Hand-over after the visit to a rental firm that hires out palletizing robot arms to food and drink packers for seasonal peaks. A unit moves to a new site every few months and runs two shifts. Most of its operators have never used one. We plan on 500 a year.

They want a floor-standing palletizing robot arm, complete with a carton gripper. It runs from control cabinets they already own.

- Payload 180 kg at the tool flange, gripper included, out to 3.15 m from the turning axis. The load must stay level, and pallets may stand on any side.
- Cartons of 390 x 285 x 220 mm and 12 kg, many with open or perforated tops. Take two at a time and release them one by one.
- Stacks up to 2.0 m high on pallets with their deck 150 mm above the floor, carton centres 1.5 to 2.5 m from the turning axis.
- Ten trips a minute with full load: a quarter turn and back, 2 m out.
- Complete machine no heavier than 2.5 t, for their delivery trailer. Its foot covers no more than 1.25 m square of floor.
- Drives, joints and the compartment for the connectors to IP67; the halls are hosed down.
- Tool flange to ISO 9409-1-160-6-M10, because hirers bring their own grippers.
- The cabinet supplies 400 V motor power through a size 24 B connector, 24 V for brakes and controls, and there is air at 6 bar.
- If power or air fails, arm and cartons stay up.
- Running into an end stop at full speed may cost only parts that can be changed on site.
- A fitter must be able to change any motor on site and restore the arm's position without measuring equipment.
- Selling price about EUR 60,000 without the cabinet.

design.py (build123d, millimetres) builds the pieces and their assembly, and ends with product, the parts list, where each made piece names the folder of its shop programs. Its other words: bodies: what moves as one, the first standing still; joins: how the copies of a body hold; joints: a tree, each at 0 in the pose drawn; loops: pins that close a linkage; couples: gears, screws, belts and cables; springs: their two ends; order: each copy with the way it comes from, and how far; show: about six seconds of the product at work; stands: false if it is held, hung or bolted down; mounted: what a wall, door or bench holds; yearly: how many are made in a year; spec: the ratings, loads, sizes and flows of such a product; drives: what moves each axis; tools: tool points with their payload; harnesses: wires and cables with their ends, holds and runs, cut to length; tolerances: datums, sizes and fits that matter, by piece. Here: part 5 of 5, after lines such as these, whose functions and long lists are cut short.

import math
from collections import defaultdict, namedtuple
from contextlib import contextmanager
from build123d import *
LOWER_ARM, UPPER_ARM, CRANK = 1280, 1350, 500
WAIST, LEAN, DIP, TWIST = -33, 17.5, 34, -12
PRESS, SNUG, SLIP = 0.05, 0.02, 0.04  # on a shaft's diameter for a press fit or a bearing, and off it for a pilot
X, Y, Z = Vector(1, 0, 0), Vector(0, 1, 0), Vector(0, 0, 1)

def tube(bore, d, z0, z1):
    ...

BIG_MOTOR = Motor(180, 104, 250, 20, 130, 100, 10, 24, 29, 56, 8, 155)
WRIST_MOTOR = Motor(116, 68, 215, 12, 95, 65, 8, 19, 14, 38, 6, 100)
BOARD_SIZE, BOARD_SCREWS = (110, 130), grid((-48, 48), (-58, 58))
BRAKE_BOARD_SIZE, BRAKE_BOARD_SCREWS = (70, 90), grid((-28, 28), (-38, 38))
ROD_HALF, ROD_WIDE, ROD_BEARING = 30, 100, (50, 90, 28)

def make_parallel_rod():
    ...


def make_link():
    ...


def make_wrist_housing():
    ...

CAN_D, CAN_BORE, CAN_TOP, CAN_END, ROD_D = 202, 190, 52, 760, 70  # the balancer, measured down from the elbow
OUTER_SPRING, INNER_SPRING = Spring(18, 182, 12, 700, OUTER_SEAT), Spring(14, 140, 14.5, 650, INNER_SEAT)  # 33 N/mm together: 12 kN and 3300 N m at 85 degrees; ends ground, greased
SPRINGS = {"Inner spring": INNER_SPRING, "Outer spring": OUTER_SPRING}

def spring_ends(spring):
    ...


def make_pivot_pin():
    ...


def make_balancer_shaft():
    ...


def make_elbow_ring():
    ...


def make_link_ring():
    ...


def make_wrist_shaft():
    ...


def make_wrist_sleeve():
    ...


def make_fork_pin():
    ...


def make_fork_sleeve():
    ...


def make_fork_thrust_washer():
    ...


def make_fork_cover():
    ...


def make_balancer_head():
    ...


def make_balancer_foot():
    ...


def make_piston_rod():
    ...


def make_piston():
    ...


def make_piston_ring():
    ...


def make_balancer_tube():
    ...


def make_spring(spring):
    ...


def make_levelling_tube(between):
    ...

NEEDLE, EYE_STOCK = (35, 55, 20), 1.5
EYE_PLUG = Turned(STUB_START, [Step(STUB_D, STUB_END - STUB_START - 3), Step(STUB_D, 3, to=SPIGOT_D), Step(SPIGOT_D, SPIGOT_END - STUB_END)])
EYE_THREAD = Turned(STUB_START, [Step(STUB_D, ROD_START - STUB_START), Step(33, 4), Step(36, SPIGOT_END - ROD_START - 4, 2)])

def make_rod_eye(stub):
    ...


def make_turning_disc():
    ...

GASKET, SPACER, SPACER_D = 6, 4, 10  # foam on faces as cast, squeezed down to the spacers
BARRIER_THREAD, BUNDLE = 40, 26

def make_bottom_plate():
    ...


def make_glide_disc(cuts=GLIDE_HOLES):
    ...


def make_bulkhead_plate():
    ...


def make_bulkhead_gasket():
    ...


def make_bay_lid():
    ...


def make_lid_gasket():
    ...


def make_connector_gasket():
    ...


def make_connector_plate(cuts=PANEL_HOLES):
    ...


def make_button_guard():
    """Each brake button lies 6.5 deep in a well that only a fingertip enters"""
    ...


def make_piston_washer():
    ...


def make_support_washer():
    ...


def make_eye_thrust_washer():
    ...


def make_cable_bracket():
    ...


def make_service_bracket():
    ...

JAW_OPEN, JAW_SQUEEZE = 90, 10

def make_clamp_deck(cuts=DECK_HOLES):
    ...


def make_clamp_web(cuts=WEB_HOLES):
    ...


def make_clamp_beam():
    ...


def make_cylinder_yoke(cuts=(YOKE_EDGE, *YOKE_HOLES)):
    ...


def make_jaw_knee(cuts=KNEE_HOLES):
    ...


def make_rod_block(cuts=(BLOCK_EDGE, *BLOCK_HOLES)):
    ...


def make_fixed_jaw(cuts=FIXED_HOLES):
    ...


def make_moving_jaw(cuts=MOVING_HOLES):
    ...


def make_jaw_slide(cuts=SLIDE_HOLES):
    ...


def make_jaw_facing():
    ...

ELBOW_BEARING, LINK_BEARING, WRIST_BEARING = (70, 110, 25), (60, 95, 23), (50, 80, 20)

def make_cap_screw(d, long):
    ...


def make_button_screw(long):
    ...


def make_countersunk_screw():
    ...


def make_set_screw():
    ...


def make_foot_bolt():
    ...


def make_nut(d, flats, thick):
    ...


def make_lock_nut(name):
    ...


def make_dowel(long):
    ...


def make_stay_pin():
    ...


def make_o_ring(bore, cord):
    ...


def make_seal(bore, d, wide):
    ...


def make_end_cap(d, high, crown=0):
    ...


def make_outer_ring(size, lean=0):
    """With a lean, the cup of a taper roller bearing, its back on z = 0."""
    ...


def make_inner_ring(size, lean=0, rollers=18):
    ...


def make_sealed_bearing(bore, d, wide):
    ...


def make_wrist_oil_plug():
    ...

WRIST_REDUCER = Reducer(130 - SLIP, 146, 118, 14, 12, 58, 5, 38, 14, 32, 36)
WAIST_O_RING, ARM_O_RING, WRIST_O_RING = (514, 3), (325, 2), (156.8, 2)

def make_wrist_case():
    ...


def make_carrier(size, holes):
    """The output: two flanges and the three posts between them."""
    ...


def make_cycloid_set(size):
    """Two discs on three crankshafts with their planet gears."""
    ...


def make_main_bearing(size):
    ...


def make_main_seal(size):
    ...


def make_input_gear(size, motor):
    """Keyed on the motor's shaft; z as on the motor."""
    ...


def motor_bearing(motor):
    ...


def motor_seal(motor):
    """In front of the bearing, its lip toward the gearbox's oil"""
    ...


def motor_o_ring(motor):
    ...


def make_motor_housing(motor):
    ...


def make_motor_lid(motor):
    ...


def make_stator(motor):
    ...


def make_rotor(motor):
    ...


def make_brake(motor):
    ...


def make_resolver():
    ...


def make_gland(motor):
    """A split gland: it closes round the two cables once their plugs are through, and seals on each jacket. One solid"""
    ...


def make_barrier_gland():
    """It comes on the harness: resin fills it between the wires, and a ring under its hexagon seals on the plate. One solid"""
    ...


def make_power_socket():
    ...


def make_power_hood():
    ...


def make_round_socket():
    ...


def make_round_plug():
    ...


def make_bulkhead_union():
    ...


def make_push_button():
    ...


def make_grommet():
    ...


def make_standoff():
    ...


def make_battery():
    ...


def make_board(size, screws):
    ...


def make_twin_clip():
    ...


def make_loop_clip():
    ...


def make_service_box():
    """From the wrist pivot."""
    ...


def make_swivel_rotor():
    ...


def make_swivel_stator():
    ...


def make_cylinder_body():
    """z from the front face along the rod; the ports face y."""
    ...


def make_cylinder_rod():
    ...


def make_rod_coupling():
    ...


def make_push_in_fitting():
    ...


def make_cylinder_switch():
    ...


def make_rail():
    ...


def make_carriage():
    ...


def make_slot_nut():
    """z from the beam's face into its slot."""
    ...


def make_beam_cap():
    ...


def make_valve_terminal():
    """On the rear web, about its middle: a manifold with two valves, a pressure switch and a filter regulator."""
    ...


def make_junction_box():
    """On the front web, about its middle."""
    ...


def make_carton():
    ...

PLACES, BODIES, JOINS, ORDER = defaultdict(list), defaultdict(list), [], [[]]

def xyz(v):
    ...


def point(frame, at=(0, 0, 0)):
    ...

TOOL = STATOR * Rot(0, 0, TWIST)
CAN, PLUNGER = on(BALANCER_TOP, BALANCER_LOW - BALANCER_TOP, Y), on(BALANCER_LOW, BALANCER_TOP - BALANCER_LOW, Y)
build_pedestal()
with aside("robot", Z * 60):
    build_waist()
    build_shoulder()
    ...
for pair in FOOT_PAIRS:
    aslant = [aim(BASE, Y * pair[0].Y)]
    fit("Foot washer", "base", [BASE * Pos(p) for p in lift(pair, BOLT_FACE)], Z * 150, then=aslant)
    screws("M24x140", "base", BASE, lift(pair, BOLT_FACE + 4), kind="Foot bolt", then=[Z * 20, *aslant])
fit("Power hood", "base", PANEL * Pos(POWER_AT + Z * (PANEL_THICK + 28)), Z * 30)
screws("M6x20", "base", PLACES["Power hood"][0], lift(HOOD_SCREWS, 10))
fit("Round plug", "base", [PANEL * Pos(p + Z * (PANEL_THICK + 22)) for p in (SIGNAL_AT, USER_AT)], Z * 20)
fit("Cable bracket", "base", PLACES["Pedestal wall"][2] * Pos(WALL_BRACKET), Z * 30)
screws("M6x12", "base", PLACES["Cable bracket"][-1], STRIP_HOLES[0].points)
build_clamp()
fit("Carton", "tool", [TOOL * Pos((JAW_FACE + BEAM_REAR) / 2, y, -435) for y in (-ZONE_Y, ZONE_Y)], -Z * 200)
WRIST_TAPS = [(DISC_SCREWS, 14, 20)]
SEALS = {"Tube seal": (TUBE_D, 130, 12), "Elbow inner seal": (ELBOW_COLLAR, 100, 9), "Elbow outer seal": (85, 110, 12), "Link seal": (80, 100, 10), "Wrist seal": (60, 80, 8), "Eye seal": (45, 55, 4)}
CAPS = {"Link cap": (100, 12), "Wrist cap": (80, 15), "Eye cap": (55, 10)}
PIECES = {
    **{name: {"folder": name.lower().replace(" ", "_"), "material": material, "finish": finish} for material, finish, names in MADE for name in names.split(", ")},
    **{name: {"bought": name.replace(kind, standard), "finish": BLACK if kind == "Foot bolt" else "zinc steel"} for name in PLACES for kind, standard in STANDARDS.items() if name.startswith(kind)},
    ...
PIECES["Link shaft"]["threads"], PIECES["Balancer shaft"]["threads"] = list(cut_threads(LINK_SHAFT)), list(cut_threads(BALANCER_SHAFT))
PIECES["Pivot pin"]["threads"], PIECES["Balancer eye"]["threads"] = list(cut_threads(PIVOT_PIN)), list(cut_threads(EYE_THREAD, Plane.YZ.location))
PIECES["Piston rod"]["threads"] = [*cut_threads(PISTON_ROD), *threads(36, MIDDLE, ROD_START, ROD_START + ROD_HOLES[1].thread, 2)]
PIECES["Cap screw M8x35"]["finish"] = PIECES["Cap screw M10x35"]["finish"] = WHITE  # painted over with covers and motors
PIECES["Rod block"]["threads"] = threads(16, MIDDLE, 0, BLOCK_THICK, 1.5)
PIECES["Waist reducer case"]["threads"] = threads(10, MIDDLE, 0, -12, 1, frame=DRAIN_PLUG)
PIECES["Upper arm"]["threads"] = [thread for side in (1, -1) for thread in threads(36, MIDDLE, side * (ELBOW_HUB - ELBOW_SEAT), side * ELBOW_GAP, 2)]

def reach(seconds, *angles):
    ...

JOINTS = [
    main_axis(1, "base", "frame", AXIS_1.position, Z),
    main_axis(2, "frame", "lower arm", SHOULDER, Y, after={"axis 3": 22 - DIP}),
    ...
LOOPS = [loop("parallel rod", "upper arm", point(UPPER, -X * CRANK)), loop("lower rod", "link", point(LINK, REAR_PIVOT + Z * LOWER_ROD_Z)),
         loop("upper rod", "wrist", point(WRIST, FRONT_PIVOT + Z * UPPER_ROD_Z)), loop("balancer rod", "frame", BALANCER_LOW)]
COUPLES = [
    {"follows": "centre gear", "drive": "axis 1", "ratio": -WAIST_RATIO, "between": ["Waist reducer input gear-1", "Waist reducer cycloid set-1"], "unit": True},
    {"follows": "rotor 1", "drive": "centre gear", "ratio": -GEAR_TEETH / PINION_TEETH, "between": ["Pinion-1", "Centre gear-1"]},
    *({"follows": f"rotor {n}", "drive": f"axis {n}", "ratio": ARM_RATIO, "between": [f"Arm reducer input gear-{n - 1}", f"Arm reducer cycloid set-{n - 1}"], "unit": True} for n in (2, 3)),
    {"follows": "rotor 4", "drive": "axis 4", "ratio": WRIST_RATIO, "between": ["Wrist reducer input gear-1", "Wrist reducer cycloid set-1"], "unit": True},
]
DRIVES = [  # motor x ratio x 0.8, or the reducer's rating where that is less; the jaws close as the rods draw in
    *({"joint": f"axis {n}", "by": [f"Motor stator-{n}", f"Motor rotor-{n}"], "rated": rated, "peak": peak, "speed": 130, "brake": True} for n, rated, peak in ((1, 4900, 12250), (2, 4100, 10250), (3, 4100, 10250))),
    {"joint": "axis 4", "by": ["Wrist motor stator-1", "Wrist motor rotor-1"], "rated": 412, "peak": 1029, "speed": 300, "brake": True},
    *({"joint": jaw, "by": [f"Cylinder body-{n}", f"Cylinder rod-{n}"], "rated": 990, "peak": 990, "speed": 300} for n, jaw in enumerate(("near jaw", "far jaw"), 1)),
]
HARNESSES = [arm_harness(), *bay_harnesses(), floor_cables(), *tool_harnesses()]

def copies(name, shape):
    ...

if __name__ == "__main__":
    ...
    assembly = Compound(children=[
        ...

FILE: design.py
        *copies("Elbow bearing inner ring", make_inner_ring(ELBOW_BEARING, 15, 24)),  # Elbow bearing inner ring
        *copies("Elbow ring", make_elbow_ring()),  # Elbow ring
        *copies("Elbow outer seal", make_seal(*SEALS["Elbow outer seal"])),  # Elbow outer seal
        *copies("Lock nut KM13", make_lock_nut("KM13")),  # Lock nut KM13
        *copies("Balancer shaft", make_balancer_shaft()),  # Balancer shaft
        *copies("Parallel rod", make_parallel_rod()),  # Parallel rod
        *copies("Rod bearing outer ring", make_outer_ring(ROD_BEARING, 0)),  # Rod bearing outer ring
        *copies("Rod bearing inner ring", make_inner_ring(ROD_BEARING, 0, 18)),  # Rod bearing inner ring
        *copies("Fork thrust washer", make_fork_thrust_washer()),  # Fork thrust washer
        *copies("Fork pin", make_fork_pin()),  # Fork pin
        *copies("Fork sleeve", make_fork_sleeve()),  # Fork sleeve
        *copies("Fork cover", make_fork_cover()),  # Fork cover
        *copies("Wrist bearing outer ring", make_outer_ring(WRIST_BEARING, 15)),  # Wrist bearing outer ring
        *copies("Wrist bearing inner ring", make_inner_ring(WRIST_BEARING, 15, 22)),  # Wrist bearing inner ring
        *copies("Wrist seal", make_seal(*SEALS["Wrist seal"])),  # Wrist seal
        *copies("Wrist housing", make_wrist_housing()),  # Wrist housing
        *copies("Pivot pin", make_pivot_pin()),  # Pivot pin
        *copies("Wrist reducer case", make_wrist_case()),  # Wrist reducer case
        *copies("Wrist reducer carrier", make_carrier(WRIST_REDUCER, WRIST_TAPS)),  # Wrist reducer carrier
        *copies("Wrist reducer cycloid set", make_cycloid_set(WRIST_REDUCER)),  # Wrist reducer cycloid set
        *copies("Wrist reducer main bearing", make_main_bearing(WRIST_REDUCER)),  # Wrist reducer main bearing
        *copies("Wrist reducer seal", make_main_seal(WRIST_REDUCER)),  # Wrist reducer seal
        *copies("Wrist reducer O-ring", make_o_ring(*WRIST_O_RING)),  # Wrist reducer O-ring
        *copies("Wrist motor housing", make_motor_housing(WRIST_MOTOR)),  # Wrist motor housing
        *copies("Wrist motor stator", make_stator(WRIST_MOTOR)),  # Wrist motor stator
        *copies("Wrist motor rotor", make_rotor(WRIST_MOTOR)),  # Wrist motor rotor
        *copies("Wrist motor bearing", make_sealed_bearing(*motor_bearing(WRIST_MOTOR))),  # Wrist motor bearing
        *copies("Wrist motor brake", make_brake(WRIST_MOTOR)),  # Wrist motor brake
        *copies("Wrist motor resolver", make_resolver()),  # Wrist motor resolver
        *copies("Wrist motor seal", make_seal(*motor_seal(WRIST_MOTOR))),  # Wrist motor seal
        *copies("Wrist motor O-ring", make_o_ring(*motor_o_ring(WRIST_MOTOR))),  # Wrist motor O-ring
        *copies("Wrist motor gland", make_gland(WRIST_MOTOR)),  # Wrist motor gland
        *copies("Wrist reducer input gear", make_input_gear(WRIST_REDUCER, WRIST_MOTOR)),  # Wrist reducer input gear
        *copies("Wrist oil plug", make_wrist_oil_plug()),  # Wrist oil plug
        *copies("Turning disc", make_turning_disc()),  # Turning disc
        *copies("Wrist shaft", make_wrist_shaft()),  # Wrist shaft
        *copies("Wrist sleeve", make_wrist_sleeve()),  # Wrist sleeve
        *copies("Lock nut KM9", make_lock_nut("KM9")),  # Lock nut KM9
        *copies("Wrist cap", make_end_cap(*CAPS["Wrist cap"])),  # Wrist cap
        *copies("Eye thrust washer", make_eye_thrust_washer()),  # Eye thrust washer
        *copies("Upper rod tube", make_levelling_tube(UPPER_ARM)),  # Upper rod tube
        *copies("Rod eye", make_rod_eye(EYE_PLUG)),  # Rod eye
        *copies("Eye seal", make_seal(*SEALS["Eye seal"])),  # Eye seal
        *copies("Needle bearing outer ring", make_outer_ring(NEEDLE, 0)),  # Needle bearing outer ring
        *copies("Needle bearing inner ring", make_inner_ring(NEEDLE, 0, 20)),  # Needle bearing inner ring
        *copies("Link ring", make_link_ring()),  # Link ring
        *copies("Link", make_link()),  # Link
        *copies("Link bearing outer ring", make_outer_ring(LINK_BEARING, 15)),  # Link bearing outer ring
        *copies("Link bearing inner ring", make_inner_ring(LINK_BEARING, 15, 24)),  # Link bearing inner ring
        *copies("Link seal", make_seal(*SEALS["Link seal"])),  # Link seal
        *copies("Lock nut KM11", make_lock_nut("KM11")),  # Lock nut KM11
        *copies("Link cap", make_end_cap(*CAPS["Link cap"])),  # Link cap
        *copies("Support washer", make_support_washer()),  # Support washer
        *copies("Lock nut KM6", make_lock_nut("KM6")),  # Lock nut KM6
        *copies("Eye cap", make_end_cap(*CAPS["Eye cap"], crown=2)),  # Eye cap
        *copies("Lower rod tube", make_levelling_tube(LOWER_ARM)),  # Lower rod tube
        *copies("Piston rod", make_piston_rod()),  # Piston rod
        *copies("Balancer eye", make_rod_eye(EYE_THREAD)),  # Balancer eye
        *copies("Balancer foot", make_balancer_foot()),  # Balancer foot
        *copies("Rod bush", tube(ROD_D + 0.1, 75 + PRESS, 0, 40)),  # Rod bush
        *copies("Inner spring", make_spring(INNER_SPRING)),  # Inner spring
        *copies("Outer spring", make_spring(OUTER_SPRING)),  # Outer spring
        *copies("Piston", make_piston()),  # Piston
        *copies("Piston ring", make_piston_ring()),  # Piston ring
        *copies("Piston washer", make_piston_washer()),  # Piston washer
        *copies("Lock nut KM12", make_lock_nut("KM12")),  # Lock nut KM12
        *copies("Balancer head", make_balancer_head()),  # Balancer head
        *copies("Balancer tube", make_balancer_tube()),  # Balancer tube
        *copies("Cross pin", make_dowel(24)),  # Cross pin
        *copies("Bulkhead gasket", make_bulkhead_gasket()),  # Bulkhead gasket
        *copies("Bulkhead plate", make_bulkhead_plate()),  # Bulkhead plate
        *copies("Barrier gland", make_barrier_gland()),  # Barrier gland
        *copies("Gland nut", make_nut(BARRIER_THREAD, 46, 5)),  # Gland nut
        *copies("Loop clip", make_loop_clip()),  # Loop clip
        *copies("Cable bracket", make_cable_bracket()),  # Cable bracket
        *copies("Standoff", make_standoff()),  # Standoff
        *copies("Measurement board", make_board(BOARD_SIZE, BOARD_SCREWS)),  # Measurement board
        *copies("Brake release board", make_board(BRAKE_BOARD_SIZE, BRAKE_BOARD_SCREWS)),  # Brake release board
        *copies("Battery", make_battery()),  # Battery
        *copies("Connector gasket", make_connector_gasket()),  # Connector gasket
        *copies("Gasket spacer", tube(6.4, SPACER_D, 0, SPACER)),  # Gasket spacer
        *copies("Connector plate", make_connector_plate()),  # Connector plate
        *copies("Button guard", make_button_guard()),  # Button guard
        *copies("Power socket", make_power_socket()),  # Power socket
        *copies("Round socket", make_round_socket()),  # Round socket
        *copies("Socket nut", make_nut(20, 24, 4)),  # Socket nut
        *copies("Bulkhead union", make_bulkhead_union()),  # Bulkhead union
        *copies("Brake button", make_push_button()),  # Brake button
        *copies("Button nut", make_nut(16, 19, 3)),  # Button nut
        *copies("Service bracket", make_service_bracket()),  # Service bracket
        *copies("Service box", make_service_box()),  # Service box
        *copies("Twin clip", make_twin_clip()),  # Twin clip
        *copies("Motor lid", make_motor_lid(BIG_MOTOR)),  # Motor lid
        *copies("Wrist motor lid", make_motor_lid(WRIST_MOTOR)),  # Wrist motor lid
        *copies("Bottom plate", make_bottom_plate()),  # Bottom plate
        *copies("Glide disc", make_glide_disc()),  # Glide disc
        *copies("Lid gasket", make_lid_gasket()),  # Lid gasket
        *copies("Bay lid", make_bay_lid()),  # Bay lid
        *copies("Foot washer", tube(25, 44, 0, 4)),  # Foot washer
        *copies("Foot bolt M24x140", make_foot_bolt()),  # Foot bolt M24x140
        *copies("Power hood", make_power_hood()),  # Power hood
        *copies("Round plug", make_round_plug()),  # Round plug
        *copies("Stay pin", make_stay_pin()),  # Stay pin
        *copies("Swivel rotor", make_swivel_rotor()),  # Swivel rotor
        *copies("Swivel stator", make_swivel_stator()),  # Swivel stator
        *copies("Cylinder yoke", make_cylinder_yoke()),  # Cylinder yoke
        *copies("Clamp beam", make_clamp_beam()),  # Clamp beam
        *copies("Slot nut", make_slot_nut()),  # Slot nut
        *copies("Clamp web", make_clamp_web()),  # Clamp web
        *copies("Valve terminal", make_valve_terminal()),  # Valve terminal

        *copies("Junction box", make_junction_box()),  # Junction box
        *copies("Jaw knee", make_jaw_knee()),  # Jaw knee
        *copies("Clamp deck", make_clamp_deck()),  # Clamp deck
        *copies("Grommet", make_grommet()),  # Grommet
        *copies("Rail", make_rail()),  # Rail
        *copies("Carriage", make_carriage()),  # Carriage
        *copies("Beam cap", make_beam_cap()),  # Beam cap
        *copies("Cylinder body", make_cylinder_body()),  # Cylinder body
        *copies("Cylinder rod", make_cylinder_rod()),  # Cylinder rod
        *copies("Cylinder switch", make_cylinder_switch()),  # Cylinder switch
        *copies("Rod nut", make_nut(16, 24, 8)),  # Rod nut
        *copies("Rod coupling", make_rod_coupling()),  # Rod coupling
        *copies("Push-in fitting", make_push_in_fitting()),  # Push-in fitting
        *copies("Jaw slide", make_jaw_slide()),  # Jaw slide
        *copies("Rod block", make_rod_block()),  # Rod block
        *copies("Moving jaw", make_moving_jaw()),  # Moving jaw
        *copies("Jaw facing", make_jaw_facing()),  # Jaw facing
        *copies("Fixed jaw", make_fixed_jaw()),  # Fixed jaw
        *copies("Carton", make_carton()),  # Carton
        *copies("Button screw M6x16", make_button_screw(16)),  # Button screw M6x16
        *copies("Button screw M6x20", make_button_screw(20)),  # Button screw M6x20
        *copies("Cap screw M4x8", make_cap_screw(4, 8)),  # Cap screw M4x8
        *copies("Cap screw M4x10", make_cap_screw(4, 10)),  # Cap screw M4x10
        *copies("Cap screw M4x16", make_cap_screw(4, 16)),  # Cap screw M4x16
        *copies("Cap screw M5x16", make_cap_screw(5, 16)),  # Cap screw M5x16
        *copies("Cap screw M5x20", make_cap_screw(5, 20)),  # Cap screw M5x20
        *copies("Cap screw M6x12", make_cap_screw(6, 12)),  # Cap screw M6x12
        *copies("Cap screw M6x16", make_cap_screw(6, 16)),  # Cap screw M6x16
        *copies("Cap screw M6x20", make_cap_screw(6, 20)),  # Cap screw M6x20
        *copies("Cap screw M6x25", make_cap_screw(6, 25)),  # Cap screw M6x25
        *copies("Cap screw M6x30", make_cap_screw(6, 30)),  # Cap screw M6x30
        *copies("Cap screw M6x40", make_cap_screw(6, 40)),  # Cap screw M6x40
        *copies("Cap screw M8x16", make_cap_screw(8, 16)),  # Cap screw M8x16
        *copies("Cap screw M8x20", make_cap_screw(8, 20)),  # Cap screw M8x20
        *copies("Cap screw M8x25", make_cap_screw(8, 25)),  # Cap screw M8x25
        *copies("Cap screw M8x30", make_cap_screw(8, 30)),  # Cap screw M8x30
        *copies("Cap screw M8x35", make_cap_screw(8, 35)),  # Cap screw M8x35
        *copies("Cap screw M8x40", make_cap_screw(8, 40)),  # Cap screw M8x40
        *copies("Cap screw M10x35", make_cap_screw(10, 35)),  # Cap screw M10x35
        *copies("Cap screw M10x80", make_cap_screw(10, 80)),  # Cap screw M10x80
        *copies("Cap screw M16x50", make_cap_screw(16, 50)),  # Cap screw M16x50
        *copies("Set screw M8x20", make_set_screw()),  # Set screw M8x20
        *copies("Cap screw M12x50", make_cap_screw(12, 50)),  # Cap screw M12x50
        *copies("Cap screw M12x60", make_cap_screw(12, 60)),  # Cap screw M12x60
        *copies("Cap screw M12x70", make_cap_screw(12, 70)),  # Cap screw M12x70
        *copies("Cap screw M14x25", make_cap_screw(14, 25)),  # Cap screw M14x25
        *copies("Cap screw M16x60", make_cap_screw(16, 60)),  # Cap screw M16x60
        *copies("Cap screw M16x70", make_cap_screw(16, 70)),  # Cap screw M16x70
        *copies("Countersunk screw M8x25", make_countersunk_screw()),  # Countersunk screw M8x25
    ])

product = {
    "name": "Four-axis palletizing robot, 180 kg, 3.15 m, on a pedestal with a carton clamp",
    "yearly": 500,
    "pieces": PIECES,
    "bodies": dict(BODIES),
    "joins": JOINS,
    "joints": JOINTS,
    "loops": LOOPS,
    "couples": COUPLES,
    "drives": DRIVES,
    "tools": [{"on": "Turning disc-1", "at": xyz(TOOL.position), "payload_kg": 180}],
    "springs": [{"copy": f"{name}-1", "from": ["balancer rod", xyz(point(CAN, Z * top))], "to": ["balancer", xyz(point(CAN, Z * bottom))]}
                for name, (top, bottom) in zip(SPRINGS, map(spring_ends, SPRINGS.values()))],
    "harnesses": HARNESSES,
    "tolerances": {"together": [["Balancer foot", "Balancer tube"]]},
    "order": ORDER[0],
    "show": [reach(1, WAIST, 5, 10, TWIST), reach(1.6, 150, 20, 25, 168), reach(1, 150, 62, 66, 168), {"move": {"near jaw": JAW_OPEN, "far jaw": JAW_OPEN}, "seconds": 0.4},
             reach(1, 150, 5, 10, 168), reach(1.6, WAIST, LEAN, DIP, TWIST), {"move": {"near jaw": 0, "far jaw": 0}, "seconds": 0.4}],
    "stands": False,
    "mounted": ["Floor plate-1"],  # by eight bonded anchors M24, which belong to the floor
    "spec": {"grams": 1000 * (1650 + 520 + 55),
             "ip": 67},  # motors, gearboxes, joints and the connector bay; cable tube and base hold only the harness, and drain through the bottom plate
}
